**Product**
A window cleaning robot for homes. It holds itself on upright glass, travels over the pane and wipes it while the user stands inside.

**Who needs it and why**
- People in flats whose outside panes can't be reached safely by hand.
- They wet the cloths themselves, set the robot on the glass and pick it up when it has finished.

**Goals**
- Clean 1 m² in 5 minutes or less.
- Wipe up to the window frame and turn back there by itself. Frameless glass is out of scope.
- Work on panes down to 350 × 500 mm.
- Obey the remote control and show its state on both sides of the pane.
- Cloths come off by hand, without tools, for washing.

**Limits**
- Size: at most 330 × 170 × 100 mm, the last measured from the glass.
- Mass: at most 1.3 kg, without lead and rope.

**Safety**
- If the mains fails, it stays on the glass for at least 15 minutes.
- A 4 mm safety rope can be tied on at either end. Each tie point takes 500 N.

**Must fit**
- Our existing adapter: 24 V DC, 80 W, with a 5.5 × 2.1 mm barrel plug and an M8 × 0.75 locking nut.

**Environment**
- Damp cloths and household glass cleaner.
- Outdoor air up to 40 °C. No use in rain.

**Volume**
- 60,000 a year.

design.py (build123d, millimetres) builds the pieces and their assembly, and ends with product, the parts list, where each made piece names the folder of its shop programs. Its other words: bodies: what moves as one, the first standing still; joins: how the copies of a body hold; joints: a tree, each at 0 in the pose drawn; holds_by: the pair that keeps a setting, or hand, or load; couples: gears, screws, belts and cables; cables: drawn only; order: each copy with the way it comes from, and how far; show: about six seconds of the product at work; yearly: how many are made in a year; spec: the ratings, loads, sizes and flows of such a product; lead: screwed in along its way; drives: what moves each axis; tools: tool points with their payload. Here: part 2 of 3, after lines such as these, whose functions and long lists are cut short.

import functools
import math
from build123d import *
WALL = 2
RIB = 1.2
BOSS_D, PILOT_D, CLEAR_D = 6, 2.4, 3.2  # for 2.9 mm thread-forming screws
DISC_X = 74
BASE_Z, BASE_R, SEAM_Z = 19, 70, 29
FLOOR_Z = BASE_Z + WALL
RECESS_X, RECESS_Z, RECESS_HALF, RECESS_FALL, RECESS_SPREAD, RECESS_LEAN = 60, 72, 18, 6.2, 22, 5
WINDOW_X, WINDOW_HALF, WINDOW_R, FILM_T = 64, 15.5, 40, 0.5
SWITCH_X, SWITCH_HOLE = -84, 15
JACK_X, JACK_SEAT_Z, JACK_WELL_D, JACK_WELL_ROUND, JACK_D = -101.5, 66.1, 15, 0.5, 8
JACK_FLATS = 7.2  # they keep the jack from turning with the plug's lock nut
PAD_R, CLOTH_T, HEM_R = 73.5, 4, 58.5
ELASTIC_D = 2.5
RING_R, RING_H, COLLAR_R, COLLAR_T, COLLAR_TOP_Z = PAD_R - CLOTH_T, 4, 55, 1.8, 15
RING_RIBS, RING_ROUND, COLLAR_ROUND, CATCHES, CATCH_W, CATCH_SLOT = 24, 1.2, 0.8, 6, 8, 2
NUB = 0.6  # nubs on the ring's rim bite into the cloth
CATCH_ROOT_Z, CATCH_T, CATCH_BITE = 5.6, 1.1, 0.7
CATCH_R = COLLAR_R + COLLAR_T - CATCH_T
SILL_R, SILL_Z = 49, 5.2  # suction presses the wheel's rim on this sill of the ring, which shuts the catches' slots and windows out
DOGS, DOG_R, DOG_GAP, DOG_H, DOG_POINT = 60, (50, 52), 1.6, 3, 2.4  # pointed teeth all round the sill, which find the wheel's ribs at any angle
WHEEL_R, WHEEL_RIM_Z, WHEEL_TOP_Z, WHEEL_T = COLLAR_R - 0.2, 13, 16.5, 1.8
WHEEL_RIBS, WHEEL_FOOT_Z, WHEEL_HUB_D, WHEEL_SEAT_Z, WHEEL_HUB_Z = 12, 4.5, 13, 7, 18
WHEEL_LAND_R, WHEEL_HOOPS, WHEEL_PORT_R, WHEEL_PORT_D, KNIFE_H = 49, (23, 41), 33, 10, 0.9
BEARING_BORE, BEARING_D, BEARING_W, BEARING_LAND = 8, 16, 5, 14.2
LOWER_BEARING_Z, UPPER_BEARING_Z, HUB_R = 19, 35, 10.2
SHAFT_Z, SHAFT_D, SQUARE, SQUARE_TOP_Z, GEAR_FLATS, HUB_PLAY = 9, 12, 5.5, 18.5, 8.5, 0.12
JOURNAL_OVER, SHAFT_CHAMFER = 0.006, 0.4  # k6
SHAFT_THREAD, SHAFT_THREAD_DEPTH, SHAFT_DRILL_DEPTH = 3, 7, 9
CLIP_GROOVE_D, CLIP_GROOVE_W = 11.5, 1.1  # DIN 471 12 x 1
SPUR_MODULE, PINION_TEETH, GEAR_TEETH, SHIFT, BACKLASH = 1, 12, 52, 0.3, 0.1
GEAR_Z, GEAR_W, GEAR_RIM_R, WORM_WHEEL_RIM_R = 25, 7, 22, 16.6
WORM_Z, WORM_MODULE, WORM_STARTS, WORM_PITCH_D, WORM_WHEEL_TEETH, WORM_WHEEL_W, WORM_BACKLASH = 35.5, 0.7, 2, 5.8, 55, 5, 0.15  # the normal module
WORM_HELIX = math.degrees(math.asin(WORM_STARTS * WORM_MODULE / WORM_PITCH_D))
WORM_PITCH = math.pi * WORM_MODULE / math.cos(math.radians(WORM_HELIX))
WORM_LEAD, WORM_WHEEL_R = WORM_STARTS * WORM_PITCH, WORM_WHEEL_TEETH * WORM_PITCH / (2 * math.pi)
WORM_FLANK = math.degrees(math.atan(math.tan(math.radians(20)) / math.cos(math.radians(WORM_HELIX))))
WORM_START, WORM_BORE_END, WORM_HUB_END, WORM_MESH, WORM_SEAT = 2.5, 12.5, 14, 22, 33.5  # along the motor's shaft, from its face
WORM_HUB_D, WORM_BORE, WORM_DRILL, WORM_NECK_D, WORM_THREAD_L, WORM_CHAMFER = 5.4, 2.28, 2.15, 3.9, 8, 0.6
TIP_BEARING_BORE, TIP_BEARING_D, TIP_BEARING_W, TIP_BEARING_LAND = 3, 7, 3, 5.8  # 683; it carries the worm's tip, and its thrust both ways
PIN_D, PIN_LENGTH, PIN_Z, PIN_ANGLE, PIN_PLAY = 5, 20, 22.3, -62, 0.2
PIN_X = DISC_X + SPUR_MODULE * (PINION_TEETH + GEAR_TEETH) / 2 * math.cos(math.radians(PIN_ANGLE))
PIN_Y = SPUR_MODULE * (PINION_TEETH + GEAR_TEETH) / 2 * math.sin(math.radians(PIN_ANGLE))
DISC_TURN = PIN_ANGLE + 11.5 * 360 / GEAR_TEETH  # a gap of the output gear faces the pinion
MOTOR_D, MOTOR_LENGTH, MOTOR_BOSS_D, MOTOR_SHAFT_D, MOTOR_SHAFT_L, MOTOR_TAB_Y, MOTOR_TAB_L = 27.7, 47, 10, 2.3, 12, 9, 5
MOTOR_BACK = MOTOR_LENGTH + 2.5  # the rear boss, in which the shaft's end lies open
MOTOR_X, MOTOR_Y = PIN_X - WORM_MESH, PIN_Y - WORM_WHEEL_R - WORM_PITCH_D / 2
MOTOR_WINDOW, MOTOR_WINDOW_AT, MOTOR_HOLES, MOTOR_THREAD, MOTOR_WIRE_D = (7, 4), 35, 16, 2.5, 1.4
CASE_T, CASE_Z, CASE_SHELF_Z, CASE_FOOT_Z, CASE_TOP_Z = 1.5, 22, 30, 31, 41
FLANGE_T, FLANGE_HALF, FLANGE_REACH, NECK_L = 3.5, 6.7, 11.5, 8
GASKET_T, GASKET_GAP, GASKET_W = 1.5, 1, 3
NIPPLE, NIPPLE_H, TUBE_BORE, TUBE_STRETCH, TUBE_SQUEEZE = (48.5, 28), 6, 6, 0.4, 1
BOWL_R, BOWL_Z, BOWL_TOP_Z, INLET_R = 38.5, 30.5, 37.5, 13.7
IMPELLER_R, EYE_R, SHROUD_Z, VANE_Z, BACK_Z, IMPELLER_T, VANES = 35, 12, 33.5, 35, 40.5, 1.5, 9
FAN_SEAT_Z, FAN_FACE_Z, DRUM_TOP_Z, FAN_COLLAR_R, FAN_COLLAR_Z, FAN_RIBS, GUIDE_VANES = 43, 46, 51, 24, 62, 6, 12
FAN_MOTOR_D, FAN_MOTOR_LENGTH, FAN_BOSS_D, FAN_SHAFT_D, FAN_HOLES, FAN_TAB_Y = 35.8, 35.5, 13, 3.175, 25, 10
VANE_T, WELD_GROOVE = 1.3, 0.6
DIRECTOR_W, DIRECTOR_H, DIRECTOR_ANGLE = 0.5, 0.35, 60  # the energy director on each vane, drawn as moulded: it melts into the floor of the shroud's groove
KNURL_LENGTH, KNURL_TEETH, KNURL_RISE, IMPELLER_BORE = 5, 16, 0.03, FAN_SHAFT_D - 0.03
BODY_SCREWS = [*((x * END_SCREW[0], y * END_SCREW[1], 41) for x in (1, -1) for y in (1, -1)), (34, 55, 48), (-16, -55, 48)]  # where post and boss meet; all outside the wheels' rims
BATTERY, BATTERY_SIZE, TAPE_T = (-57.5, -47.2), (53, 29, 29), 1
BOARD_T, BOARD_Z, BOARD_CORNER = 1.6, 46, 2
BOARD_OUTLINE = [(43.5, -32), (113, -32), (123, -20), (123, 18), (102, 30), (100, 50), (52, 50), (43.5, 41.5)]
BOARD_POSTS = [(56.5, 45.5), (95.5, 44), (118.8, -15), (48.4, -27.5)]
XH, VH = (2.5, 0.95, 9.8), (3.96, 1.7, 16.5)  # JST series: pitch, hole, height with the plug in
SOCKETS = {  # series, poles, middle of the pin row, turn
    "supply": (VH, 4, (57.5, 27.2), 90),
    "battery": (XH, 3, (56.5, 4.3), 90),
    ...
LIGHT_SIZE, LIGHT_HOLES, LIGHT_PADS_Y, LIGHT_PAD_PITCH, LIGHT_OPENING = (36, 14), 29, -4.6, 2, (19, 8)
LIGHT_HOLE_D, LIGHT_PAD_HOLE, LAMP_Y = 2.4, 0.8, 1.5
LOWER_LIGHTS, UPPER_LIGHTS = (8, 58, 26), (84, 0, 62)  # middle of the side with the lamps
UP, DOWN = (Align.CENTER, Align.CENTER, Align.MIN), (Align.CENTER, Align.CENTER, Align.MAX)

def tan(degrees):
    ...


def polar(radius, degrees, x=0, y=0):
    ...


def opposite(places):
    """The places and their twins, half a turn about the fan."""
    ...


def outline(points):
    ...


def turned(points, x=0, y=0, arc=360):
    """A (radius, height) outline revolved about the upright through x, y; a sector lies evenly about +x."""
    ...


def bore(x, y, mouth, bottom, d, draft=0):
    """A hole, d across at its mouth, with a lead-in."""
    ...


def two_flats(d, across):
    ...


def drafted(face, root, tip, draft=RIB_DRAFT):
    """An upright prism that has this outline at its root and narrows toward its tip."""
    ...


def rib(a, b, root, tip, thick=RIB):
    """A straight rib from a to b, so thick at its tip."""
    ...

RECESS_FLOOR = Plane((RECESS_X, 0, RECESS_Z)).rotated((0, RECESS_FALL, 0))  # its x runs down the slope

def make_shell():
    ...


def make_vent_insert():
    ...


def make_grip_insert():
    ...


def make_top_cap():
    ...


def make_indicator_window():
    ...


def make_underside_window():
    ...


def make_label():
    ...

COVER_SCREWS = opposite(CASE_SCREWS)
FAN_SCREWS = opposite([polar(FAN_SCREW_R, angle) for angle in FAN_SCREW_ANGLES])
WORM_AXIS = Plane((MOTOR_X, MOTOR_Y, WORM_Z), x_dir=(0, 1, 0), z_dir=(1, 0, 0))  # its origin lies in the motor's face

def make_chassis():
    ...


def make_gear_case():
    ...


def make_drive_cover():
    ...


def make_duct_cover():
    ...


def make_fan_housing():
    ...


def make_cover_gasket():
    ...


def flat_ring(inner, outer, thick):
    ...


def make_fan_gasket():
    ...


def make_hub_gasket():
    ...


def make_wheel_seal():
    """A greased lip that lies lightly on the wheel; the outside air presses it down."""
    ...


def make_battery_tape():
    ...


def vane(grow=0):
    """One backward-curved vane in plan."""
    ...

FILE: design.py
@functools.cache
def make_impeller():
    tip = VANE_Z - WELD_GROOVE
    with BuildPart() as impeller:
        add(turned([(0, SHROUD_Z + 0.5), (3.2, SHROUD_Z + 0.5), (3.6, BACK_Z - 1.5), (5.5, BACK_Z), (IMPELLER_R, BACK_Z), (IMPELLER_R, BACK_Z + IMPELLER_T), (0, BACK_Z + IMPELLER_T)]))
        with PolarLocations(0, VANES):
            add(drafted(vane(), BACK_Z + 0.5, tip))
            add(drafted(vane((DIRECTOR_W - VANE_T) / 2), tip, tip - DIRECTOR_H, DIRECTOR_ANGLE / 2))
        add(bore(0, 0, BACK_Z + IMPELLER_T, SHROUD_Z, IMPELLER_BORE), mode=Mode.SUBTRACT)
    return impeller.part


@functools.cache
def make_impeller_shroud():
    with BuildPart() as shroud:
        add(turned([(EYE_R, BOWL_Z + 0.5), (EYE_R + 1.2, BOWL_Z + 0.5), (EYE_R + 1.25, SHROUD_Z), (IMPELLER_R, SHROUD_Z), (IMPELLER_R, VANE_Z), (EYE_R + 0.1, VANE_Z)]))
        with BuildSketch(Plane.XY.offset(VANE_Z)):  # grooves that locate the vanes for the weld
            with PolarLocations(0, VANES):
                add(vane(-0.03))
        extrude(amount=-WELD_GROOVE, mode=Mode.SUBTRACT)
    return shroud.part


def toothed(module, teeth, shift=0, backlash=BACKLASH, helix=0):
    """The outline of a 20 degree involute gear, with a tooth on +x."""
    slant = math.cos(math.radians(helix))
    pitch, angle = module * teeth / (2 * slant), math.atan(tan(20) / slant)
    base, root, tip = pitch * math.cos(angle), pitch + module * (shift - 1.25), pitch + module * (shift + 1)
    involute = lambda a: math.tan(a) - a
    half = lambda r: math.degrees((module * (math.pi / (2 * slant) + 2 * shift * math.tan(angle)) - backlash) / (2 * pitch) + involute(angle) - involute(math.acos(min(1, base / r))))
    start = max(base, root)
    middle = start + 0.4 * (tip - start)
    gap = 360 / teeth
    flanks = [[polar(r, side * half(r)) for r in (start, middle, tip)] for side in (-1, 1)]
    with BuildLine() as tooth:
        for flank, side in zip(flanks, (-1, 1)):
            ThreePointArc(*flank)
            if root < start:
                Line(polar(root, side * half(start)), flank[0])
        Line(flanks[0][2], flanks[1][2])
        Line(polar(root, half(start)), polar(root, gap - half(start)))
    with BuildSketch() as face:
        make_face([edge.rotate(Axis.Z, k * gap) for k in range(teeth) for edge in tooth.edges()])
    return face.sketch


WORM_WHEEL_TURN = (-90 - PIN_ANGLE - 180) % (360 / WORM_WHEEL_TEETH)  # a tooth faces the worm as a pinion tooth faces the gear


@functools.cache
def make_compound_gear():
    low, high = WORM_Z - WORM_WHEEL_W / 2, WORM_Z + WORM_WHEEL_W / 2
    twist = math.degrees(WORM_WHEEL_W * tan(WORM_HELIX) / WORM_WHEEL_R)
    teeth = toothed(WORM_MODULE, WORM_WHEEL_TEETH, 0, WORM_BACKLASH, WORM_HELIX)
    with BuildPart() as gear:
        loft([Location((0, 0, z), WORM_WHEEL_TURN + side * twist / 2) * teeth for z, side in ((low, -1), (WORM_Z, 0), (high, 1))])
        extrude(Plane.XY.offset(GEAR_Z) * toothed(SPUR_MODULE, PINION_TEETH, SHIFT), low - GEAR_Z, dir=(0, 0, 1))
        add(turned([(4.5, low + 2.2), (WORM_WHEEL_RIM_R - 0.2, low + 2.2), (WORM_WHEEL_RIM_R, high), (4.3, high)]), mode=Mode.SUBTRACT)
        add(bore(0, 0, GEAR_Z, high, PIN_D + PIN_PLAY), mode=Mode.SUBTRACT)
    return gear.part


@functools.cache
def make_output_gear():
    top, rim, hub = GEAR_Z + GEAR_W, GEAR_RIM_R, SHAFT_D / 2 + 2
    with BuildPart() as gear:
        extrude(Plane.XY.offset(GEAR_Z) * toothed(SPUR_MODULE, GEAR_TEETH, -SHIFT), GEAR_W, dir=(0, 0, 1))
        for face, web in ((GEAR_Z, GEAR_Z + 2.25), (top, top - 2.25)):
            add(turned([(hub, face), (rim, face), (rim - 0.2, web), (hub + 0.2, web)]), mode=Mode.SUBTRACT)
        with BuildSketch(Plane.XY.offset(GEAR_Z)):
            add(two_flats(SHAFT_D + HUB_PLAY, GEAR_FLATS + HUB_PLAY))
        extrude(amount=GEAR_W, mode=Mode.SUBTRACT)
        chamfer([e for e in gear.edges().group_by(Axis.Z)[0] if e.center().length and math.hypot(e.center().X, e.center().Y) < hub - 1 and e.length < 12], 0.3)
    return gear.part


@functools.cache
def make_worm():
    tip, root, pitch = WORM_PITCH_D / 2 + WORM_MODULE, WORM_PITCH_D / 2 - 1.25 * WORM_MODULE, WORM_PITCH_D / 2
    half = lambda r: WORM_PITCH / 4 + (r - pitch) * tan(WORM_FLANK)
    hub, neck, journal, end = WORM_HUB_D / 2, WORM_NECK_D / 2, (TIP_BEARING_BORE + JOURNAL_OVER) / 2, WORM_SEAT + TIP_BEARING_W
    first, last = WORM_MESH - WORM_THREAD_L / 2, WORM_MESH + WORM_THREAD_L / 2
    with BuildPart() as groove:
        with BuildLine():
            Helix(WORM_LEAD, WORM_LEAD, pitch)
        with BuildSketch(Plane.XZ):
            add(outline([(root, -half(root)), (tip + 0.2, -half(tip + 0.2)), (tip + 0.2, half(tip + 0.2)), (root, half(root))]))
        sweep(is_frenet=True)
    with BuildPart() as worm:
        add(turned([(0, first), (tip, first), (tip, last - WORM_CHAMFER), (tip - WORM_CHAMFER, last), (0, last)]))
        for start in range(WORM_STARTS):
            for turn in range(-2, 2):
                add(groove.part.moved(Location((0, 0, WORM_MESH + start * WORM_PITCH + turn * WORM_LEAD))), mode=Mode.SUBTRACT)
        add(turned([(0, WORM_START), (hub, WORM_START), (hub, WORM_HUB_END), (neck, WORM_HUB_END), (neck, WORM_SEAT), (journal, WORM_SEAT), (journal, end - 0.3), (journal - 0.3, end), (0, end)]))
        drill = WORM_DRILL / 2
        add([bore(0, 0, WORM_START, WORM_BORE_END, WORM_BORE), turned([(0, WORM_BORE_END), (drill, WORM_BORE_END), (drill, WORM_BORE_END + 0.5), (0, WORM_BORE_END + 0.5 + drill * tan(31))])], mode=Mode.SUBTRACT)
    return worm.part


@functools.cache
def make_output_shaft():
    journal, body, groove, edge = (BEARING_BORE + JOURNAL_OVER) / 2, SHAFT_D / 2, CLIP_GROOVE_D / 2, SHAFT_CHAMFER
    low, clip, top = LOWER_BEARING_Z + BEARING_W, GEAR_Z + GEAR_W, UPPER_BEARING_Z + BEARING_W
    with BuildPart() as shaft:
        add(turned([(0, SHAFT_Z), (journal - edge, SHAFT_Z), (journal, SHAFT_Z + edge), (journal, low), (body, low), (body, clip), (groove, clip), (groove, clip + CLIP_GROOVE_W), (body, clip + CLIP_GROOVE_W),
                    (body, UPPER_BEARING_Z - edge), (body - edge, UPPER_BEARING_Z), (journal, UPPER_BEARING_Z), (journal, top - edge), (journal - edge, top), (0, top)]))
        for flats, across, start, end in ((4, SQUARE, SHAFT_Z, SQUARE_TOP_Z), (2, GEAR_FLATS, GEAR_Z, UPPER_BEARING_Z)):
            with BuildSketch(Plane.XY.offset(start)):
                with PolarLocations(across / 2 + 2, flats, 90):
                    Rectangle(4, SHAFT_D + 2)
            extrude(amount=end - start, mode=Mode.SUBTRACT)
        drill, tapped, drilled = 1.25, SHAFT_Z + SHAFT_THREAD_DEPTH, SHAFT_Z + SHAFT_DRILL_DEPTH
        add(turned([(0, SHAFT_Z), (SHAFT_THREAD / 2, SHAFT_Z), (SHAFT_THREAD / 2, tapped), (drill, tapped), (drill, drilled), (0, drilled + drill * tan(31))]), mode=Mode.SUBTRACT)
    return shaft.part


# ---------------------------------------------------------------- wheels, rings and pads


@functools.cache
def make_wheel():
    land, hub, rim, edge = WHEEL_LAND_R, WHEEL_HUB_D / 2, DOG_R[1] + 0.6, SILL_Z + 0.3
    top = [(WHEEL_R - CATCH_BITE, WHEEL_RIM_Z), (land + 2.5, WHEEL_RIM_Z), (land, WHEEL_TOP_Z), (0, WHEEL_TOP_Z)]
    under = WHEEL_TOP_Z - WHEEL_T
    bevel = outline([(0.08, edge - 0.03), (RIB, edge - 0.03), (RIB, edge + 2 * KNIFE_H)])
    with BuildPart() as spoke:
        add(rib((hub - 1, 0), (WHEEL_R - 1.2, 0), WHEEL_TOP_Z, WHEEL_FOOT_Z))
        add(turned([(hub - 0.5, WHEEL_SEAT_Z + 0.7), (hub + 6, WHEEL_FOOT_Z), (SILL_R - 3, WHEEL_FOOT_Z), (SILL_R - 2, edge), (WHEEL_R, edge),
                    (WHEEL_R, WHEEL_RIM_Z - 1), (land + 2, WHEEL_RIM_Z - 1), (land - 0.5, WHEEL_TOP_Z - 1), (hub - 0.5, WHEEL_TOP_Z - 1)], arc=30), mode=Mode.INTERSECT)
        for side in (bevel, bevel.mirror(Plane.YZ)):  # a knife edge, which slides down the point of a dog
            extrude(Plane.YZ.offset(SILL_R - 1) * side, WHEEL_R - SILL_R + 1, dir=(1, 0, 0), mode=Mode.SUBTRACT)
    with BuildPart() as wheel:
        add(turned([(rim + 0.1, SILL_Z), (WHEEL_R - 0.5, SILL_Z), (WHEEL_R - 0.1, SILL_Z + 0.6), (WHEEL_R, WHEEL_RIM_Z - CATCH_BITE), *top, (0, under), (land - 0.9, under), (land + 1.6, WHEEL_RIM_Z - WHEEL_T), (rim, WHEEL_RIM_Z - WHEEL_T)]))
        add([turned([(r, 8.5), (r + RIB, 8.5), (r + RIB + 0.07, under), (r - 0.07, under)]) for r in WHEEL_HOOPS])
        add(turned([(0, WHEEL_SEAT_Z), (hub - 0.1, WHEEL_SEAT_Z), (hub, under - 1), (hub + 1, under), (hub, WHEEL_TOP_Z), (hub - 0.3, WHEEL_HUB_Z), (0, WHEEL_HUB_Z)]))
        with PolarLocations(0, WHEEL_RIBS):
            add(spoke.part)
        with Locations((0, 0, WHEEL_TOP_Z)), PolarLocations(WHEEL_PORT_R, WHEEL_RIBS, 180 / WHEEL_RIBS):
            Hole(WHEEL_PORT_D / 2, WHEEL_T)  # the air passes here
        with Locations((0, 0, SHAFT_Z)):
            Box(SQUARE + HUB_PLAY, SQUARE + HUB_PLAY, WHEEL_HUB_Z, align=UP, mode=Mode.SUBTRACT)
        chamfer([e for e in wheel.edges().group_by(Axis.Z)[-1] if math.hypot(e.center().X, e.center().Y) < hub - 1.5], 0.4)
        with Locations((0, 0, SHAFT_Z)):
            Hole(1.7, 3)
    return wheel.part


CATCH_FACE = [(WHEEL_R - CATCH_BITE, WHEEL_RIM_Z + 0.05), (CATCH_R - 0.05, WHEEL_RIM_Z + 0.1 - (CATCH_R - WHEEL_R + CATCH_BITE)), (CATCH_R + 0.04, CLOTH_T)]  # the barb's nose, its ramp and the arm's foot


def catch_slot():
    """The gap in the ring's collar in which a catch stands free."""
    return rib((COLLAR_R - 1, 0), (COLLAR_R + COLLAR_T + 1.5, 0), COLLAR_TOP_Z, CATCH_ROOT_Z, CATCH_W + 2 * CATCH_SLOT)


def as_wide_as_a_catch(points):
    """A (radius, height) outline between a catch's drafted sides."""
    with BuildPart() as body:
        add(turned(points, arc=20))
        add(rib((COLLAR_R - 8, 0), (RING_R, 0), 0, COLLAR_TOP_Z, CATCH_W), mode=Mode.INTERSECT)
    return body.part


def catch_window():
    """The window under a catch's barb, and the room up to the barb: the mould's steel comes through it."""
    return as_wide_as_a_catch([(CATCH_FACE[0][0] - 0.3, CLOTH_T), *CATCH_FACE])


@functools.cache
def make_pad_ring():
    foot, top, plate = CLOTH_T, CLOTH_T + RING_H, CLOTH_T + RING_H - 1.5
    with BuildSketch(Plane.XZ) as section:
        add(outline([(COLLAR_R, SILL_Z), (SILL_R, SILL_Z), (SILL_R, foot), (COLLAR_R + COLLAR_T - 0.1, foot), (COLLAR_R + COLLAR_T, plate), (RING_R - 2, plate), (RING_R - 1.9, foot), (RING_R, foot), (RING_R, top), (COLLAR_R + COLLAR_T, top),
                     (COLLAR_R + COLLAR_T - 0.1, COLLAR_TOP_Z), (COLLAR_R + 0.5, COLLAR_TOP_Z), (COLLAR_R + 0.12, COLLAR_TOP_Z - 0.6)]))
        fillet(section.sketch_local.vertices().group_by(Axis.Y)[-1].sort_by(Axis.X)[-1], COLLAR_ROUND)
        fillet(section.sketch_local.vertices().group_by(Axis.X)[-1], RING_ROUND)
    barb, rim = CATCH_FACE[0]
    catch = [*CATCH_FACE, (CATCH_R + CATCH_T + 0.12, foot), (CATCH_R + CATCH_T, COLLAR_TOP_Z), (COLLAR_R + 0.1, COLLAR_TOP_Z), (barb, rim + 0.3)]
    sections = []
    for r in DOG_R:
        half = r * tan(180 / DOGS) - DOG_GAP / 2
        sections.append(Plane.YZ.offset(r) * outline([(-half, SILL_Z), (half, SILL_Z), (half - 0.03, SILL_Z + DOG_H), (0, SILL_Z + DOG_H + DOG_POINT), (0.03 - half, SILL_Z + DOG_H)]))
    with BuildPart() as dog:  # two of them take a rib of the wheel between them, and its torque
        loft(sections, ruled=True)
        add(turned([(DOG_R[0] + 0.05, SILL_Z), (DOG_R[1], SILL_Z), (DOG_R[1] - 0.06, WHEEL_RIM_Z), (DOG_R[0] + 0.15, WHEEL_RIM_Z)], arc=20), mode=Mode.INTERSECT)
    with BuildPart() as nub:
        extrude(Plane.XY.offset(foot + RING_ROUND) * outline([(RING_R - 0.5, -1.2), (RING_R + NUB, -0.3), (RING_R + NUB, 0.3), (RING_R - 0.5, 1.2)]), RING_H - 2 * RING_ROUND, dir=(0, 0, 1))
    with BuildPart() as ring:
        revolve(section.sketch, Axis.Z)
        with PolarLocations(0, RING_RIBS, 180 / RING_RIBS):
            add([rib((COLLAR_R + 1, 0), (RING_R - 1.4, 0), plate + 0.5, foot), nub.part])
        with PolarLocations(0, CATCHES):  # each barb has a ramp both ways, so that a hand pulls the ring off
            add(rib((COLLAR_R + 0.8, 0), (COLLAR_R + COLLAR_T + 1.5 + RIB, 0), plate + 0.5, foot, CATCH_W + 2 * (CATCH_SLOT + RIB)))  # a floor keeps the slot from the cloth
            add([catch_slot(), catch_window()], mode=Mode.SUBTRACT)
            add(as_wide_as_a_catch(catch))
        with PolarLocations(0, DOGS, 180 / DOGS):
            add(dog.part)
    return ring.part


@functools.cache
def make_pad():  # a microfibre cap whose hem is gathered on an elastic, drawn on its ring, smooth and with its pile pressed as on the pane
    top = 2 * CLOTH_T + RING_H
    with BuildPart() as pad:
        with BuildSketch(Plane.XZ) as section:
            Rectangle(PAD_R, top, align=(Align.MIN, Align.MIN))
            fillet(section.sketch_local.vertices().group_by(Axis.X)[-1].sort_by(Axis.Y)[-1], CLOTH_T + RING_ROUND)
            with Locations((PAD_R, CLOTH_T + RING_ROUND)):  # the seam of the fringe, which fills the room between the round rim and the glass
                Circle(0.5, mode=Mode.SUBTRACT)
            with BuildSketch(mode=Mode.SUBTRACT) as room:
                with Locations((0, CLOTH_T)):
                    Rectangle(RING_R, RING_H, align=(Align.MIN, Align.MIN))
                    fillet(room.vertices().group_by(Axis.X)[-1], RING_ROUND)
                    Rectangle(HEM_R, top, align=(Align.MIN, Align.MIN))
            fillet(section.sketch_local.vertices().filter_by_position(Axis.X, HEM_R - 0.1, HEM_R + 0.1).sort_by(Axis.Y)[0], CLOTH_T - 0.1)
        revolve(axis=Axis.Z)
    return pad.part


def make_pad_elastic():  # a loop of cord, stretched as it lies in the hem
    with BuildPart() as cord:
        with Locations((0, 0, CLOTH_T + RING_H + ELASTIC_D / 2)):
            Torus(HEM_R + ELASTIC_D / 2, ELASTIC_D / 2)
    return cord.part


# ---------------------------------------------------------------- boards


def socket_pins(name):
    (pitch, _, _), poles, (x, y), turn = SOCKETS[name]
    return [polar((k - (poles - 1) / 2) * pitch, turn, x, y) for k in range(poles)]


LIGHT_PADS = [((k - 2) * LIGHT_PAD_PITCH, LIGHT_PADS_Y) for k in range(5)]


def make_main_board():
    with BuildPart() as board:
        with BuildSketch() as face:
            add(outline(BOARD_OUTLINE))
            fillet(face.vertices(), BOARD_CORNER)
            with Locations(*BOARD_POSTS):
                Circle(CLEAR_D / 2, mode=Mode.SUBTRACT)
            for name, ((_, hole, _), *_) in SOCKETS.items():
                with Locations(*socket_pins(name)):
                    Circle(hole / 2, mode=Mode.SUBTRACT)
        extrude(amount=BOARD_T)
    return board.part


def make_light_board():
    with BuildPart() as board:
        with BuildSketch():
            RectangleRounded(*LIGHT_SIZE, BOARD_CORNER)
            with GridLocations(LIGHT_HOLES, 0, 2, 1):
                Circle(LIGHT_HOLE_D / 2, mode=Mode.SUBTRACT)
            with Locations(*LIGHT_PADS):
                Circle(LIGHT_PAD_HOLE / 2, mode=Mode.SUBTRACT)
        extrude(amount=BOARD_T)
    return board.part


# ---------------------------------------------------------------- bought parts


def make_drive_motor():  # size 395
    can, cap, bush = MOTOR_D / 2, 5.5 - MOTOR_LENGTH, MOTOR_SHAFT_D / 2 + 0.02
    with BuildPart() as motor:
        add(turned([(bush, 2), (MOTOR_BOSS_D / 2, 2), (MOTOR_BOSS_D / 2, 0), (can, 0), (can, cap), (can - 0.5, cap), (can - 0.5, -MOTOR_LENGTH),
                    (MOTOR_BOSS_D / 2, -MOTOR_LENGTH), (MOTOR_BOSS_D / 2, -MOTOR_BACK), (bush, -MOTOR_BACK)]))
        fillet(motor.edges().filter_by_position(Axis.Z, -0.1, 0.1).sort_by(SortBy.LENGTH)[-1], 0.9)
        with Locations((0, -can, -MOTOR_WINDOW_AT), (0, can, -MOTOR_WINDOW_AT)):
            Box(MOTOR_WINDOW[0], 4, MOTOR_WINDOW[1], mode=Mode.SUBTRACT)
        with Locations((-MOTOR_TAB_Y, 0, -MOTOR_LENGTH), (MOTOR_TAB_Y, 0, -MOTOR_LENGTH)):
            Box(0.4, 2.8, MOTOR_TAB_L, align=DOWN)
        with GridLocations(0, MOTOR_HOLES, 1, 2):
            Cylinder(MOTOR_THREAD / 2, 3.5, align=DOWN, mode=Mode.SUBTRACT)
    return motor.part


def motor_shaft(d, length, inside=2.9):
    with BuildPart() as shaft:
        with Locations((0, 0, -inside)):
            Cylinder(d / 2, length + inside, align=UP)
        chamfer(shaft.edges().group_by(Axis.Z)[-1], 0.2)
    return shaft.part


def make_drive_motor_shaft():
    return motor_shaft(MOTOR_SHAFT_D, MOTOR_SHAFT_L, MOTOR_BACK)


def make_fan_motor():  # a short can, with the pilot's diameter, the screws and the shaft's diameter of size 540
    can = FAN_MOTOR_D / 2
    with BuildPart() as motor:
        add(turned([(0, -3), (FAN_SHAFT_D / 2 + 0.02, -3), (FAN_SHAFT_D / 2 + 0.02, 3), (FAN_BOSS_D / 2, 3), (FAN_BOSS_D / 2, 0), (can - 0.9, 0), (can, -0.9), (can, -FAN_MOTOR_LENGTH),
                    (5.5, -FAN_MOTOR_LENGTH), (5, -FAN_MOTOR_LENGTH - 3), (0, -FAN_MOTOR_LENGTH - 3)]))
        with GridLocations(FAN_HOLES, 0, 2, 1):
            Cylinder(1.5, 4, align=DOWN, mode=Mode.SUBTRACT)
        with BuildSketch(Plane.XY.offset(-FAN_MOTOR_LENGTH)):  # cooling slots
            with PolarLocations(9, 4, 45):
                SlotOverall(6, 2, rotation=90)
        extrude(amount=3, mode=Mode.SUBTRACT)
        with Locations((0, -FAN_TAB_Y, -FAN_MOTOR_LENGTH), (0, FAN_TAB_Y, -FAN_MOTOR_LENGTH)):
            Box(2.8, 0.5, 3.5, align=DOWN)
    return motor.part


def make_fan_motor_shaft():
    length, r = FAN_FACE_Z - SHROUD_Z - 0.5, FAN_SHAFT_D / 2
    with BuildPart() as shaft:
        add(motor_shaft(FAN_SHAFT_D, length))
        with BuildSketch(Plane.XY.offset(length - 1 - KNURL_LENGTH)):  # a straight knurl, which bites into the impeller's hub
            add(outline([polar(r + KNURL_RISE if k % 2 else r - 0.1, k * 180 / KNURL_TEETH) for k in range(2 * KNURL_TEETH)]))
        extrude(amount=KNURL_LENGTH, dir=(0, 0, 1))
    return shaft.part


def make_bearing_inner():  # 688
    return flat_ring(BEARING_BORE / 2, 5.3, BEARING_W)


def make_bearing_outer():  # 688
    return turned([(6.65, 0), (BEARING_D / 2, 0), (BEARING_D / 2, BEARING_W), (6.65, BEARING_W), (6.65, BEARING_W - 0.3), (5.35, BEARING_W - 0.3), (5.35, 0.3), (6.65, 0.3)])


def make_worm_bearing_inner():  # 683
    return flat_ring(TIP_BEARING_BORE / 2, 2.15, TIP_BEARING_W)


def make_worm_bearing_outer():  # 683
    r, w = TIP_BEARING_D / 2, TIP_BEARING_W
    return turned([(2.85, 0), (r, 0), (r, w), (2.85, w), (2.85, w - 0.3), (2.2, w - 0.3), (2.2, 0.3), (2.85, 0.3)])


def make_gear_pin():  # ISO 2338
    with BuildPart() as pin:
        Cylinder(PIN_D / 2, PIN_LENGTH, align=UP)
        chamfer(pin.edges().filter_by(GeomType.CIRCLE), 0.5)
    return pin.part


def make_circlip():  # DIN 471 12 x 1
    inner = CLIP_GROOVE_D / 2
    with BuildPart() as ring:
        with BuildSketch():
            with Locations((0, 0.35)):
                Circle(inner + 1.45)
            with Locations((0, -0.6 * inner)):
                Rectangle(8.4, inner + 3.3, align=(Align.CENTER, Align.MAX))
            Circle(inner + 3.3, mode=Mode.INTERSECT)
            Circle(inner, mode=Mode.SUBTRACT)
            Rectangle(2.4, 20, align=(Align.CENTER, Align.MAX), mode=Mode.SUBTRACT)
            with Locations((-2.7, -7), (2.7, -7)):
                Circle(0.8, mode=Mode.SUBTRACT)
        extrude(amount=1)
    return ring.part


def pan_screw(d, length, head, height, tip):
    """A pan head screw with a cross recess; it bears on z = 0."""
    with BuildPart() as screw:
        add(turned([(0, -length), (tip[0] / 2, -length), (d / 2, tip[1] - length), (d / 2, 0), (head / 2, 0), (head / 2, 0.55 * height), (0.32 * head, height), (0, height)]))
        with BuildSketch(Plane.XY.offset(height)):
            for turn in (0, 90):
                Rectangle(0.52 * head, 0.13 * head, rotation=turn)
        extrude(amount=-0.55 * height, mode=Mode.SUBTRACT)
    return screw.part


def make_case_screw():
    return pan_screw(2.9, 9.5, 5.5, 2.4, (0.6, 2.3))


def make_long_screw():
    return pan_screw(2.9, 19, 5.5, 2.4, (0.6, 2.3))


@functools.cache
def make_board_screw():
    return pan_screw(2.9, 8, 5.5, 2.4, (0.6, 2.3))


def make_small_screw():
    return pan_screw(2.2, 6.5, 4.2, 1.8, (0.4, 1.75))


def make_wheel_screw():  # DIN 967 M3 x 8
    with BuildPart() as screw:
        add(pan_screw(3, 8, 5.6, 2.35, (2.3, 0.35)))
        Cylinder(7.5 / 2, 0.7, align=UP)
    return screw.part


def make_motor_screw():  # ISO 10642 M3 x 6
    with BuildPart() as screw:
        add(turned([(0, -6), (1.2, -6), (1.5, -5.7), (1.5, -1.86), (3.36, 0), (0, 0)]))
        with BuildSketch():
            RegularPolygon(1, 6, major_radius=False)
        extrude(amount=-1.3, mode=Mode.SUBTRACT)
    return screw.part


def make_face_screw():  # ISO 4762 M2.5 x 6
    with BuildPart() as screw:
        add(turned([(0, -6), (0.95, -6), (1.25, -5.7), (1.25, 0), (2.25, 0), (2.25, 2.25), (2, 2.5), (0, 2.5)]))
        with BuildSketch(Plane.XY.offset(2.5)):
            RegularPolygon(1, 6, major_radius=False)
        extrude(amount=-1.4, mode=Mode.SUBTRACT)
    return screw.part


def make_switch_body():
    r = SWITCH_HOLE / 2 - 0.15
    with BuildPart() as body:
        Cylinder(9, 1.8, align=UP)
        fillet(body.edges().group_by(Axis.Z)[-1], 0.9)
        Cylinder(r, 12, align=DOWN)
        with BuildSketch(Plane.YZ):  # sprung wings
            for side in (-1, 1):
                add(outline([(side * (r - 1), -WALL - 0.05), (side * (r + 0.8), -WALL - 0.05), (side * (r + 0.8), -WALL - 0.9), (side * (r - 0.4), -11), (side * (r - 1), -11)]))
        extrude(amount=2, both=True)
        Sphere(6.3, mode=Mode.SUBTRACT)
        with Locations((-3.5, 0, -12), (3.5, 0, -12)):
            Box(0.8, 4.8, 7, align=DOWN)
    return body.part


def make_switch_rocker():
    with BuildPart() as rocker:
        with Locations(Location((0, 0, 0), (0, 10, 0))):
            Sphere(6.1)
            with Locations((0, 0, -3)):
                Box(14, 14, 6, align=DOWN, mode=Mode.SUBTRACT)
            with Locations(Location((0, 0, 32.4), (90, 0, 0))):
                Cylinder(30, 14, mode=Mode.SUBTRACT)  # the hollow for the finger
    return rocker.part


def make_jack():  # 5.5 x 2.1 barrel, with the bush that the plug's lock nut screws on
    with BuildPart() as jack:
        add(turned([(0, -11), (4.4, -11), (4.4, -3.5), (5.3, -3.5), (5.3, -WALL), (JACK_D / 2, -WALL), (JACK_D / 2, 5), (JACK_D / 2 - 0.4, 5.4), (2.85, 5.4), (2.85, -5), (1, -5), (1, 3.6), (0.5, 4.2), (0, 4.2)]))
        with Locations((0, 0, -WALL)), GridLocations(0, JACK_FLATS + 2, 1, 2):
            Box(JACK_D, 2, JACK_D, align=UP, mode=Mode.SUBTRACT)
        with Locations((0, -2.5, -11), (0, 2.5, -11)):
            Box(2.2, 0.4, 4.5, align=DOWN)
    return jack.part


def make_jack_nut():
    with BuildPart() as nut:
        with BuildSketch():
            RegularPolygon(5, 6, major_radius=False)
            Circle(JACK_D / 2, mode=Mode.SUBTRACT)
        extrude(amount=2)
    return nut.part


def make_battery():  # four 14500 cells in a sleeve
    with BuildPart() as pack:
        Box(*BATTERY_SIZE, align=UP)
        fillet(pack.edges().filter_by(Axis.X), 7)
    return pack.part


def make_sensor_tube():
    return flat_ring(TUBE_BORE / 2, TUBE_BORE / 2 + 1.5, BOARD_Z - BOWL_Z - WALL + TUBE_SQUEEZE)


def xh_socket(poles):  # JST XH
    pitch, height = XH[0], 7
    span = (poles - 1) * pitch
    with BuildPart() as socket:
        with Locations((0, -0.5, 0)):
            Box(span + 4.9, 5.75, height, align=UP)
        with Locations((0, -0.5, 2)):
            Box(span + 3.3, 4.15, height, align=UP, mode=Mode.SUBTRACT)
        with Locations((0, 2, 3)):
            Box(1.6, 2, height, align=UP, mode=Mode.SUBTRACT)  # the key's slot
        with GridLocations(pitch, 0, poles, 1):
            Box(0.64, 0.64, 3.4, align=DOWN)
    return socket.part


def xh_plug(poles):  # JST XHP
    pitch, _, top = XH
    span = (poles - 1) * pitch
    with BuildPart() as plug:
        with Locations((0, -0.5, 2)):
            Box(span + 3.32, 4.17, top - 2, align=UP)
        with Locations((0, -0.5, top)):
            Box(span + 4.8, 4.17, 1, align=DOWN)
        with Locations((0, 1.9, 3.2)):
            Box(1.4, 0.8, top - 3.2, align=UP)
    return plug.part


def vh_socket(poles):  # JST VH
    pitch = VH[0]
    with BuildPart() as socket:
        with Locations((0, -0.55, 0)):
            Box(poles * pitch, 8.5, 3.2, align=UP)
        with Locations((0, 3.2, 0)):
            Box((poles - 1) * pitch + 1.5, 1, 9.4, align=UP)  # the wall that keys the plug
        with Locations((0, 0, -3.7)), GridLocations(pitch, 0, poles, 1):
            Box(1.14, 1.14, 14.6, align=UP)
    return socket.part


def vh_plug(poles):  # JST VHR
    pitch, _, top = VH
    with BuildPart() as plug:
        with Locations((0, -1.1, top)):
            Box(poles * pitch, 7.4, top - 3.2, align=DOWN)
        extrude(Plane.YZ * outline([(2, 11), (3.8, 11), (3.8, 6), (4.8, 6), (4.8, 14), (3.8, 14), (3.8, 12.2), (2, 12.2)]), poles * pitch / 4, both=True)  # the latch
        with Locations((0, 0, 3.2)), GridLocations(pitch, 0, poles, 1):
            Box(1.12, 1.12, 8.5, align=UP, mode=Mode.SUBTRACT)
    return plug.part


# ---------------------------------------------------------------- where things stand

HOME = Location()
SIDES = [Location((0, 0, 0), turn) for turn in (0, 180)]  # drive A at the indicator end, drive B at the power end
DISCS = [side * Location((DISC_X, 0, 0), DISC_TURN) for side in SIDES]
MOTORS = [side * WORM_AXIS.location for side in SIDES]

FAN_MOTOR = Location((0, 0, FAN_FACE_Z), (180, 0, 0))
POWER_FLOOR = SIDES[1] * RECESS_FLOOR.location
SWITCH = POWER_FLOOR * Location(((-SWITCH_X - RECESS_X) / math.cos(math.radians(RECESS_FALL)) + 0.1, 0, 0))
LIGHT_BOARDS = [Location(LOWER_LIGHTS, (0, 180, 0)) * Location((0, 0, -BOARD_T)), Location(UPPER_LIGHTS, 90) * Location((0, 0, -BOARD_T))]
BOARD_TOP_Z = BOARD_Z + BOARD_T


def up(places, z):
    return [Location((x, y, z)) for x, y in places]


def down(places, z):
    return [Location((x, y, z), (180, 0, 0)) for x, y in places]


def sockets(*names):
    return [Location((x, y, BOARD_TOP_Z), turn) for _, _, (x, y), turn in map(SOCKETS.get, names)]


if __name__ == "__main__":
    vent, grip, wheel, ring, pad, seal = make_vent_insert(), make_grip_insert(), make_wheel(), make_pad_ring(), make_pad(), make_wheel_seal()
    shaft, gear, compound, worm, pin, circlip = make_output_shaft(), make_output_gear(), make_compound_gear(), make_worm(), make_gear_pin(), make_circlip()
    motor, spindle, inner, outer, lights = make_drive_motor(), make_drive_motor_shaft(), make_bearing_inner(), make_bearing_outer(), make_light_board()
    case_screw, long_screw, small_screw, wheel_screw, motor_screw = make_case_screw(), make_long_screw(), make_small_screw(), make_wheel_screw(), make_motor_screw()
    tip_inner, tip_outer, face_screw, hub_gasket, elastic = make_worm_bearing_inner(), make_worm_bearing_outer(), make_face_screw(), make_hub_gasket(), make_pad_elastic()
    socket, plug = {n: xh_socket(n) for n in (2, 3, 5)}, {n: xh_plug(n) for n in (2, 3, 5)}
    bearings = [disc * Location((0, 0, z)) for disc in DISCS for z in (LOWER_BEARING_Z, UPPER_BEARING_Z)]
    assembly = Compound(children=[
        HOME * make_chassis(),  # Chassis-1
        HOME * make_shell(),  # Shell-1
        *[side * vent for side in SIDES],  # Vent insert
        *[side * grip for side in SIDES],  # Grip insert
        HOME * make_top_cap(),  # Top cap-1
        RECESS_FLOOR.offset(-FILM_T).location * make_indicator_window(),  # Indicator window-1
        POWER_FLOOR * make_label(),  # Label-1
        Location((LOWER_LIGHTS[0], LOWER_LIGHTS[1] + LAMP_Y, BASE_Z)) * make_underside_window(),  # Underside window-1
        SWITCH * make_switch_body(),  # Switch body-1
        SWITCH * make_switch_rocker(),  # Switch rocker-1
        Location((JACK_X, 0, JACK_SEAT_Z)) * make_jack(),  # Power jack-1
        Location((JACK_X, 0, JACK_SEAT_Z)) * make_jack_nut(),  # Jack nut-1
        *[side * make_gear_case() for side in SIDES],  # Gear case
        *[side * make_drive_cover() for side in SIDES],  # Drive cover
        *[place * hub_gasket for place in up(opposite([(DISC_X, 0)]), FLOOR_Z)],  # Hub gasket
        HOME * make_duct_cover(),  # Duct cover-1
        Location((0, 0, BOWL_Z - GASKET_T)) * make_cover_gasket(),  # Cover gasket-1
        Location((0, 0, BOWL_TOP_Z)) * make_fan_gasket(),  # Fan gasket-1
        HOME * make_fan_housing(),  # Fan housing-1
        FAN_MOTOR * make_fan_motor(),  # Fan motor-1
        FAN_MOTOR * make_fan_motor_shaft(),  # Fan motor shaft-1
        HOME * make_impeller(),  # Impeller-1
        HOME * make_impeller_shroud(),  # Impeller shroud-1
        *[place * motor for place in MOTORS],  # Drive motor
        *[place * spindle for place in MOTORS],  # Drive motor shaft
        *[place * worm for place in MOTORS],  # Worm
        *[place * Location((0, 0, WORM_SEAT)) * tip_inner for place in MOTORS],  # Worm bearing inner ring
        *[place * Location((0, 0, WORM_SEAT)) * tip_outer for place in MOTORS],  # Worm bearing outer ring
        *[side * Location((PIN_X, PIN_Y, PIN_Z)) * pin for side in SIDES],  # Gear pin
        *[side * Location((PIN_X, PIN_Y, 0), PIN_ANGLE + 180) * compound for side in SIDES],  # Compound gear
        *[disc * gear for disc in DISCS],  # Output gear
        *[disc * shaft for disc in DISCS],  # Output shaft
        *[disc * Location((0, 0, GEAR_Z + GEAR_W + 0.05)) * circlip for disc in DISCS],  # Circlip
        *[place * inner for place in bearings],  # Bearing inner ring
        *[place * outer for place in bearings],  # Bearing outer ring
        *[disc * seal for disc in DISCS],  # Wheel seal
        *[disc * wheel for disc in DISCS],  # Wheel
        *[disc * ring for disc in DISCS],  # Pad ring
        *[disc * pad for disc in DISCS],  # Pad
        *[disc * elastic for disc in DISCS],  # Pad elastic
        Location((*BATTERY, FLOOR_Z)) * make_battery_tape(),  # Battery tape-1
        Location((*BATTERY, FLOOR_Z + TAPE_T)) * make_battery(),  # Battery-1
        Location((*NIPPLE, BOWL_Z + WALL)) * make_sensor_tube(),  # Sensor tube-1
        Location((0, 0, BOARD_Z)) * make_main_board(),  # Main board-1
        *[place * lights for place in LIGHT_BOARDS],  # Light board
        *[place * vh_socket(4) for place in sockets("supply")],  # Supply socket
        *[place * vh_socket(2) for place in sockets("fan")],  # Fan socket
        *[place * socket[3] for place in sockets("battery")],  # Battery socket
        *[place * socket[2] for place in sockets("drive A", "drive B")],  # Drive socket
        *[place * socket[5] for place in sockets("lower lights", "upper lights")],  # Lights socket
        *[place * vh_plug(4) for place in sockets("supply")],  # Supply plug
        *[place * vh_plug(2) for place in sockets("fan")],  # Fan plug
        *[place * plug[3] for place in sockets("battery")],  # Battery plug
        *[place * plug[2] for place in sockets("drive A", "drive B")],  # Drive plug
        *[place * plug[5] for place in sockets("lower lights", "upper lights")],  # Lights plug
        *[place * long_screw for place in up(COVER_SCREWS, CASE_TOP_Z + CASE_T)],  # Cover screw
        *[place * Location((0, side * MOTOR_HOLES / 2, FLANGE_T)) * face_screw for place in MOTORS for side in (-1, 1)],  # Drive motor screw
        *[place * long_screw for place in up(FAN_SCREWS, BOWL_TOP_Z + GASKET_GAP + WALL + 0.5)],  # Fan screw
        *[Location((x, y, z - WALL), (180, 0, 0)) * case_screw for x, y, z in BODY_SCREWS],  # Body screw
        *[place * make_board_screw() for place in up(BOARD_POSTS, BOARD_TOP_Z)],  # Board screw
        *[place * Location((side * LIGHT_HOLES / 2, 0, 0), (180, 0, 0)) * small_screw for place in LIGHT_BOARDS for side in (-1, 1)],  # Light board screw
        *[place * motor_screw for place in down(opposite([(FAN_HOLES / 2, 0)]), FAN_SEAT_Z)],  # Motor screw
        *[place * wheel_screw for place in down(opposite([(DISC_X, 0)]), WHEEL_SEAT_Z)],  # Wheel screw
    ])


# ---------------------------------------------------------------- the product


def made(folder, material, finish):
    return {"folder": folder, "material": material, "finish": finish}


def copies(name, count):
    return [f"{name}-{k + 1}" for k in range(count)]


def lead(socket, d, colours, run, ends):
    """Wires that leave a plug side by side. A point of their run is a place, their way there and the step from wire to wire; then each has its own end."""
    wires = []
    for k, (pin, colour, end) in enumerate(zip(socket_pins(socket), colours, ends)):
        beside = [(Vector(place) + Vector(step) * (k - (len(colours) - 1) / 2), way) for place, way, step in run]
        points = [((*pin, BOARD_TOP_Z + SOCKETS[socket][0][2]), ABOVE), *beside, *end]
        wires.append({"d": d, "finish": f"{colour} plastic", "through": [["frame", [round(v, 2) for v in place], list(way)] for place, way in points]})
    return wires


def twin(points):
    """The same run of wire, half a turn about the fan."""
    return [tuple((-x, -y, z) for x, y, z in point) for point in points]


def on(place, *points):
    """Points of a wire with its way there, given on a part that stands at this place."""
    at = lambda point: (place * Location(point)).position
    return [(at(point), [round(v, 3) for v in at(way) - place.position]) for point, way in points]


WHITE, MAGENTA, BLACK, DARK = "#f4f4f2 plastic", "#a81470 plastic", "black plastic", "#2b3036 plastic"
DRIVE_MOTOR = "small brushed DC motor 395 with cooling windows and suppressor, 24 V, 10000 rpm idle, 17 mN m rated, 105 mN m stalled"
FAN = "brushed DC fan motor, 36 mm short can with suppressor, 18 V, 22000 rpm, 62 W, with knurled shaft"
ROCKER = "round rocker switch, hole 15, on-off, 3 A 250 V"
CONNECTORS = {"Supply": (VH, 4, 1), "Battery": (XH, 3, 1), "Fan": (VH, 2, 1), "Drive": (XH, 2, 2), "Lights": (XH, 5, 2)}  # series, poles, copies
SOCKET_COPIES = [copy for word, (_, _, count) in CONNECTORS.items() for copy in copies(f"{word} socket", count)]
PLUG_COPIES = [copy.replace("socket", "plug") for copy in SOCKET_COPIES]
LAST_PLUGS = ["Supply plug-1", "Lights plug-2", "Battery plug-1"]
DRIVES = [(1, "A", 1), (2, "B", -1)]  # copy, name, side
WIPE, SWING = 420, 35  # degrees a step
ABOVE, BELOW = [0, 0, 1], [0, 0, -1]
SIGNALS = ("red", "black", "orange", "blue", "white")
MOTOR_TAB_X = MOTOR_X - MOTOR_LENGTH - MOTOR_TAB_L / 2
MOTOR_ENDS = [[((MOTOR_TAB_X, MOTOR_Y + side * MOTOR_TAB_Y, WORM_Z + 1), BELOW)] for side in (-1, 1)]
CABLES = [  # the two leads from the shell lie in loops, and are long enough for it to lie open beside the chassis while they are plugged in
    *lead("supply", 1.6, ("brown", "brown", "red", "black"),
          [((51.3, 24.6, 70), (-1, -0.4, 0), (0, 3.2, 0)), ((44, 23, 64), (-0.4, 0, -1), (0, 2.4, 0)), ((34, 25.5, 57), (-1, 0.3, 0), (0, 2.1, 0)), ((0, 33, 56), (-1, 0, 0), (0, 1.7, 0)),
           ((-32, 20, 55.5), (-1, -1, -0.1), (-1.2, 1.2, 0)), ((-58, -16, 49.5), (-1, -1, -0.1), (-1.2, 1.2, 0)), ((-92, -26, 48.5), (-1, 0, 0), (0, 1.7, 0)),
           ((-116, 2, 48.5), (0, 1, 0), (1.7, 0, 0)), ((-104, 24, 49), (1, 0.2, 0), (0.5, -2, 0))],
          [[((-84, 20, 50), (0.6, -1, 0)), *on(SWITCH, ((-3.5, -2, -17), (0, 1, 0)))], [((-88.5, 19, 50), (0.6, -1, 0)), *on(SWITCH, ((3.5, -2, -17), (0, 1, 0)))],
           [((-94, 14, 50), (0, -1, 0)), ((-96, -0.5, 52), (-0.8, -1, 0)), ((JACK_X + 1, -2.5, JACK_SEAT_Z - 14), (-1, 0, 0))], [((-96.5, 14, 50.5), (0, -1, 0.1)), ((JACK_X, 2.8, JACK_SEAT_Z - 14), (-0.4, -1, 0))]]),
    *lead("battery", 1.3, ("black", "yellow", "red"),
          [((50.8, 4, 62.9), (-1, -0.2, 0), (0, 2.2, 0)), ((36, -10, 57), (-0.5, -1, -0.1), (-1.3, 0.6, 0)), ((0, -37, 55), (-1, -0.3, -0.15), (0, 1.5, 0)), ((-22, -44.5, 45.5), (-1, -0.2, -0.4), (0, 1.4, 0))],
          [[((BATTERY[0] + BATTERY_SIZE[0] / 2, BATTERY[1] + 2 + 1.4 * k, 43.5), (-1, 0, 0))] for k in (-1, 0, 1)]),
    *lead("fan", 1.6, ("black", "red"), [((51, 13.4, 70), (-1, -0.2, 0), (0, 3.6, 0)), ((35, 4, 73.5), (-1, -0.5, 0.9), (0, 6, 0))],
          [[((17, y, 82.8), (-1, 0, 0)), ((1, y, 82.8), (-1, 0, 0))] for y in (-FAN_TAB_Y, FAN_TAB_Y)]),
    *lead("drive A", MOTOR_WIRE_D, ("red", "black"), [((51, -22.8, 62.5), (-1, -0.6, 0), (-0.6, 1.8, 0)), ((34, -39, 57), (-1, -0.9, -0.3), (-1, 1.2, 0)), ((20.5, -50, 51), (-1, -0.3, -1), (0, 4, 0))], MOTOR_ENDS),
    *lead("drive B", MOTOR_WIRE_D, ("red", "black"), [((61.5, 45.5, 61.6), (-1, 0, 0), (0.6, -1.3, 0.8)), ((34, 46, 56), (-1, 0, 0), (0, -1.5, 0)), ((-8, -MOTOR_Y, 49), (-1, 0, -0.5), (0, -5, 0))], [twin(end) for end in MOTOR_ENDS]),
    *lead("lower lights", 1, SIGNALS, [((77.2, 48.4, 61), (-1, 0.6, 0), (2.2, 0.9, 0)), ((60, 53.5, 55), (-1, 0, -0.3), (0.3, 0.8, 0.8)), ((34, 48, 49), (-1, 0, 0), (0, 0, 1.1)), ((14, 51.5, 43), (-1, 0.3, -1), (-0.9, 0, 0.8))],
          [on(LIGHT_BOARDS[0], ((x, y, -5), ABOVE), ((x, y, 0), ABOVE)) for x, y in LIGHT_PADS]),
    *lead("upper lights", 1, SIGNALS,
          [((107, 2.6, 61.4), (-1, -0.45, 0), (-0.3, 2.3, 0)), ((101, -14, 59), (0, -1, -0.1), (-0.9, 0.2, 0.7)), ((99, -40, 54), (-0.5, -1, 0), (0, 0, 1.1)), ((75, -52, 54), (-1, 0, 0), (0, 0, 1.1)), ((46, -53, 55), (-1, 0, 0), (0, 0, 1.1)),
           ((39, -46, 56.5), (0, 1, 0.2), (0, 0, 1.1)), ((46, -39, 57.5), (1, 0.1, 0), (0, 0, 1.1)), ((63, -33, 57), (1, 1, 0), (0, 0, 1.1)), ((73, -9, 56.5), (0.6, 1, 0), (-0.8, 0.7, 0.5)), ((83.5, 0, 55.5), (1, 0, 0), (0, 2, 0))],
          [on(LIGHT_BOARDS[1], ((x, y, 0), ABOVE)) for x, y in LIGHT_PADS]),
]

PIECES = {
    "Chassis": made("chassis", "ABS", "#34373b plastic"),
    "Shell": made("shell", "ABS", WHITE),
    "Vent insert": made("vent_insert", "ABS", MAGENTA),
    "Grip insert": made("grip_insert", "ABS", MAGENTA),
    "Top cap": made("top_cap", "ABS", "#d86aa8 plastic"),
    "Indicator window": made("indicator_window", "PC", DARK),
    "Label": made("label", "PET", DARK),
    "Underside window": made("underside_window", "PC", DARK),
    "Gear case": made("gear_case", "PBT-GF30", BLACK),
    "Drive cover": made("drive_cover", "PBT-GF30", BLACK),
    "Hub gasket": made("hub_gasket", "foam", "dark grey foam"),
    "Duct cover": made("duct_cover", "ABS", BLACK),
    "Cover gasket": made("cover_gasket", "foam", "dark grey foam"),
    "Fan gasket": made("fan_gasket", "foam", "dark grey foam"),
    "Fan housing": made("fan_housing", "PP-GF30", BLACK),  # the hot motor is clamped on its seat
    "Impeller": made("impeller", "PA6-GF30", "grey plastic"),
    "Impeller shroud": made("impeller_shroud", "PA6-GF30", "grey plastic"),
    "Worm": made("worm", "brass C360", "brass"),
    "Compound gear": made("compound_gear", "acetal (POM)", "white plastic"),
    "Output gear": made("output_gear", "PA6", "#e8e0c8 plastic"),
    "Output shaft": {**made("output_shaft", "stainless steel 303", "stainless steel"), "threads": [{"male": False, "d": SHAFT_THREAD, "pitch": 0.5, "from": [0, 0, SHAFT_Z], "to": [0, 0, SHAFT_Z + SHAFT_THREAD_DEPTH]}]},
    "Wheel seal": made("wheel_seal", "rubber EPDM", "black rubber"),
    "Wheel": made("wheel", "ABS", BLACK),
    "Pad ring": made("pad_ring", "PP", BLACK),
    "Pad": made("pad", "fabric", "#a3a099 fabric"),  # polyester microfibre, which lets the air through
    "Battery tape": made("battery_tape", "foam", "white foam"),
    "Main board": made("main_board", "FR4", "green"),
    "Light board": made("light_board", "FR4", "green"),
    "Drive motor": {"bought": DRIVE_MOTOR, "material": "steel", "finish": "zinc steel", "grams": 96,
                    "threads": [{"male": False, "d": MOTOR_THREAD, "pitch": 0.45, "from": [0, y, 0], "to": [0, y, -3.5]} for y in (-MOTOR_HOLES / 2, MOTOR_HOLES / 2)]},
    "Drive motor shaft": {"bought": DRIVE_MOTOR, "material": "steel", "finish": "steel", "grams": 0.5},
    "Fan motor": {"bought": FAN, "material": "steel", "finish": "zinc steel", "grams": 115,
                  "threads": [{"male": False, "d": 3, "pitch": 0.5, "from": [x, 0, 0], "to": [x, 0, -4]} for x in (-FAN_HOLES / 2, FAN_HOLES / 2)]},
    "Fan motor shaft": {"bought": FAN, "material": "steel", "finish": "steel", "grams": 1},
    "Bearing inner ring": {"bought": "BEARING 688"},  # 2RS: the lower one shuts the gear case against the suction
    "Bearing outer ring": {"bought": "BEARING 688"},
    "Worm bearing inner ring": {"bought": "BEARING 683"},  # ZZ
    "Worm bearing outer ring": {"bought": "BEARING 683"},
    "Pad elastic": {"bought": "braided elastic cord 2.5 mm, 280 long, joined to a loop", "material": "rubber", "finish": "#a3a099 fabric", "grams": 1.2},
    "Gear pin": {"bought": f"ISO2338 {PIN_D}x{PIN_LENGTH}", "material": "stainless steel"},
    "Circlip": {"bought": "shaft circlip DIN 471 12 x 1, groove 11.5 x 1.1", "material": "spring steel", "finish": "blackened spring steel", "grams": 0.5},
    "Switch body": {"bought": ROCKER, "material": "pa6", "finish": BLACK, "grams": 2.5},
    "Switch rocker": {"bought": ROCKER, "material": "pc", "finish": BLACK, "grams": 0.6},
    "Power jack": {"bought": "DC barrel socket 5.5 x 2.1 with flatted M8 locking bush, 24 V 5 A", "material": "brass", "finish": "nickel", "grams": 4,
                   "threads": [{"male": True, "d": JACK_D, "pitch": 0.75, "from": [0, 0, -WALL], "to": [0, 0, 5.4]}]},
    "Jack nut": {"bought": "thin panel nut M8x0.75, hexagon 10, 2 thick, brass", "material": "brass", "finish": "nickel", "grams": 0.6,
                 "threads": [{"male": False, "d": JACK_D, "pitch": 0.75, "from": [0, 0, 0], "to": [0, 0, 2]}]},
    "Battery": {"bought": "lithium-ion battery pack 4S 14500, 14.8 V, 0.8 Ah, with protection board and thermistor", "material": "lithium cells", "finish": "#1560d8 plastic", "grams": 84},
    "Sensor tube": {"bought": "silicone tube 6 x 9, cut to length", "material": "silicone", "finish": "white rubber", "grams": 0.3},
    **{f"{word} socket": {"bought": f"JST VH board socket B{poles}P-VH, 10 A" if series == VH else f"JST XH board socket B{poles}B-XH-A, 3 A",
                          "material": "pa66", "finish": "white plastic", "grams": poles * (0.32 if series == VH else 0.15)} for word, (series, poles, _) in CONNECTORS.items()},
    **{f"{word} plug": {"bought": f"JST VH keyed plug VHR-{poles}N with crimped contacts, 10 A" if series == VH else f"JST XH keyed plug XHP-{poles} with crimped contacts, 3 A",
                        "material": "pa66", "finish": "white plastic", "grams": poles * (0.4 if series == VH else 0.12)} for word, (series, poles, _) in CONNECTORS.items()},
    "Cover screw": {"bought": "TAPPING 2.9x19"},
    "Drive motor screw": {"bought": "ISO4762 M2.5x6"},  # with thread lock
    "Body screw": {"bought": "TAPPING 2.9x9.5"},
    "Fan screw": {"bought": "TAPPING 2.9x19"},
    "Board screw": {"bought": "TAPPING 2.9x8"},
    "Light board screw": {"bought": "TAPPING 2.2x6.5"},
    "Motor screw": {"bought": "countersunk socket screw ISO 10642 M3 x 6 with nylon locking patch", "material": "steel", "finish": "zinc steel", "grams": 0.4,
                    "threads": [{"male": True, "d": 3, "pitch": 0.5, "from": [0, 0, -1.9], "to": [0, 0, -6]}]},
    "Wheel screw": {"bought": "collared pan head screw DIN 967 M3 x 8, cross recess, with nylon locking patch", "material": "stainless steel", "finish": "stainless steel", "grams": 0.9,
                    "threads": [{"male": True, "d": SHAFT_THREAD, "pitch": 0.5, "from": [0, 0, 0], "to": [0, 0, -8]}]},
}
COUNTS = {
    **dict.fromkeys(("Vent insert", "Grip insert", "Gear case", "Drive cover", "Hub gasket", "Drive motor", "Worm bearing outer ring", "Gear pin", "Wheel seal", "Light board", "Motor screw"), 2),
    **dict.fromkeys(("Bearing outer ring", "Drive motor screw", "Fan screw", "Board screw", "Light board screw"), 4),
    **{f"{word} {half}": count for word, (_, _, count) in CONNECTORS.items() for half in ("socket", "plug")},
    "Cover screw": len(COVER_SCREWS),
    "Body screw": len(BODY_SCREWS),
}
TURNING = {
    **{f"disc {name}": [f"{piece}-{k}" for piece in ("Pad", "Pad elastic", "Pad ring", "Wheel", "Wheel screw", "Output shaft", "Output gear", "Circlip")] + [f"Bearing inner ring-{2 * k - n}" for n in (1, 0)] for k, name, _ in DRIVES},
    **{f"compound gear {name}": [f"Compound gear-{k}"] for k, name, _ in DRIVES},
    **{f"rotor {name}": [f"Drive motor shaft-{k}", f"Worm-{k}", f"Worm bearing inner ring-{k}"] for k, name, _ in DRIVES},
    "impeller": ["Fan motor shaft-1", "Impeller-1", "Impeller shroud-1"],
    "rocker": ["Switch rocker-1"],
}
FRAME = [copy for piece in PIECES for copy in copies(piece, COUNTS.get(piece, 1)) if not any(copy in body for body in TURNING.values())]

product = {
    "name": "Twin-disc window cleaning robot",
    "yearly": 60000,
    "pieces": PIECES,
    "bodies": {"frame": FRAME, **TURNING},
    "joins": [
        *[[copy, "Shell-1", "snap"] for copy in (*copies("Vent insert", 2), *copies("Grip insert", 2), "Top cap-1", "Switch body-1")],
        ["Indicator window-1", "Shell-1", "glue"], ["Label-1", "Shell-1", "glue"], ["Underside window-1", "Chassis-1", "glue"],
        ["Cover gasket-1", "Duct cover-1", "glue"], ["Fan gasket-1", "Duct cover-1", "glue"],
        ["Battery tape-1", "Chassis-1", "glue"], ["Battery-1", "Battery tape-1", "glue"], ["Sensor tube-1", "Duct cover-1", "press"],
        ["Impeller-1", "Fan motor shaft-1", "press"], ["Impeller shroud-1", "Impeller-1", "weld"],  # ultrasonic
        *[join for k, _, _ in DRIVES for join in (
            [f"Wheel seal-{k}", "Chassis-1", "glue"], [f"Hub gasket-{k}", "Chassis-1", "glue"], [f"Bearing outer ring-{2 * k - 1}", f"Gear case-{k}", "press"],
            [f"Worm bearing outer ring-{k}", f"Gear case-{k}", "press"], [f"Worm bearing inner ring-{k}", f"Worm-{k}", "press"],
            [f"Bearing inner ring-{2 * k - 1}", f"Output shaft-{k}", "press"], [f"Bearing inner ring-{2 * k}", f"Output shaft-{k}", "press"], [f"Circlip-{k}", f"Output shaft-{k}", "snap"],
            [f"Worm-{k}", f"Drive motor shaft-{k}", "press"], [f"Pad ring-{k}", f"Wheel-{k}", "snap"],
            [f"Pad elastic-{k}", f"Pad-{k}", "sew"])],  # the elastic draws the pad tight on the ring's nubs
        *[[copy, "Main board-1", "solder"] for copy in SOCKET_COPIES],
        *[[plug, socket, "press"] for plug, socket in zip(PLUG_COPIES, SOCKET_COPIES)],  # held by their contacts and a latch or friction lock
    ],
    "joints": [
        *[joint for _, name, side in DRIVES for joint in (
            {"name": f"disc {name}", "type": "hinge", "on": "frame", "moves": f"disc {name}", "at": [side * DISC_X, 0, GEAR_Z], "axis": ABOVE},
            {"name": f"compound gear {name}", "type": "hinge", "on": "frame", "moves": f"compound gear {name}", "at": [side * PIN_X, side * PIN_Y, WORM_Z], "axis": ABOVE},
            {"name": f"rotor {name}", "type": "hinge", "on": "frame", "moves": f"rotor {name}", "at": [side * MOTOR_X, side * MOTOR_Y, WORM_Z], "axis": [side, 0, 0]})],
        {"name": "fan", "type": "hinge", "on": "frame", "moves": "impeller", "at": [0, 0, FAN_FACE_Z], "axis": ABOVE},
        {"name": "switch", "type": "hinge", "on": "frame", "moves": "rocker", "at": list(SWITCH.position), "axis": [0, 1, 0], "range": [0, 20], "holds_by": ["Switch rocker-1", "Switch body-1"]},
    ],
    "couples": [couple for k, name, _ in DRIVES for couple in (
        {"follows": f"compound gear {name}", "drive": f"disc {name}", "ratio": -GEAR_TEETH / PINION_TEETH, "between": [f"Compound gear-{k}", f"Output gear-{k}"]},
        {"follows": f"rotor {name}", "drive": f"compound gear {name}", "ratio": -WORM_WHEEL_TEETH / WORM_STARTS, "starts": WORM_STARTS, "between": [f"Worm-{k}", f"Compound gear-{k}"]})],
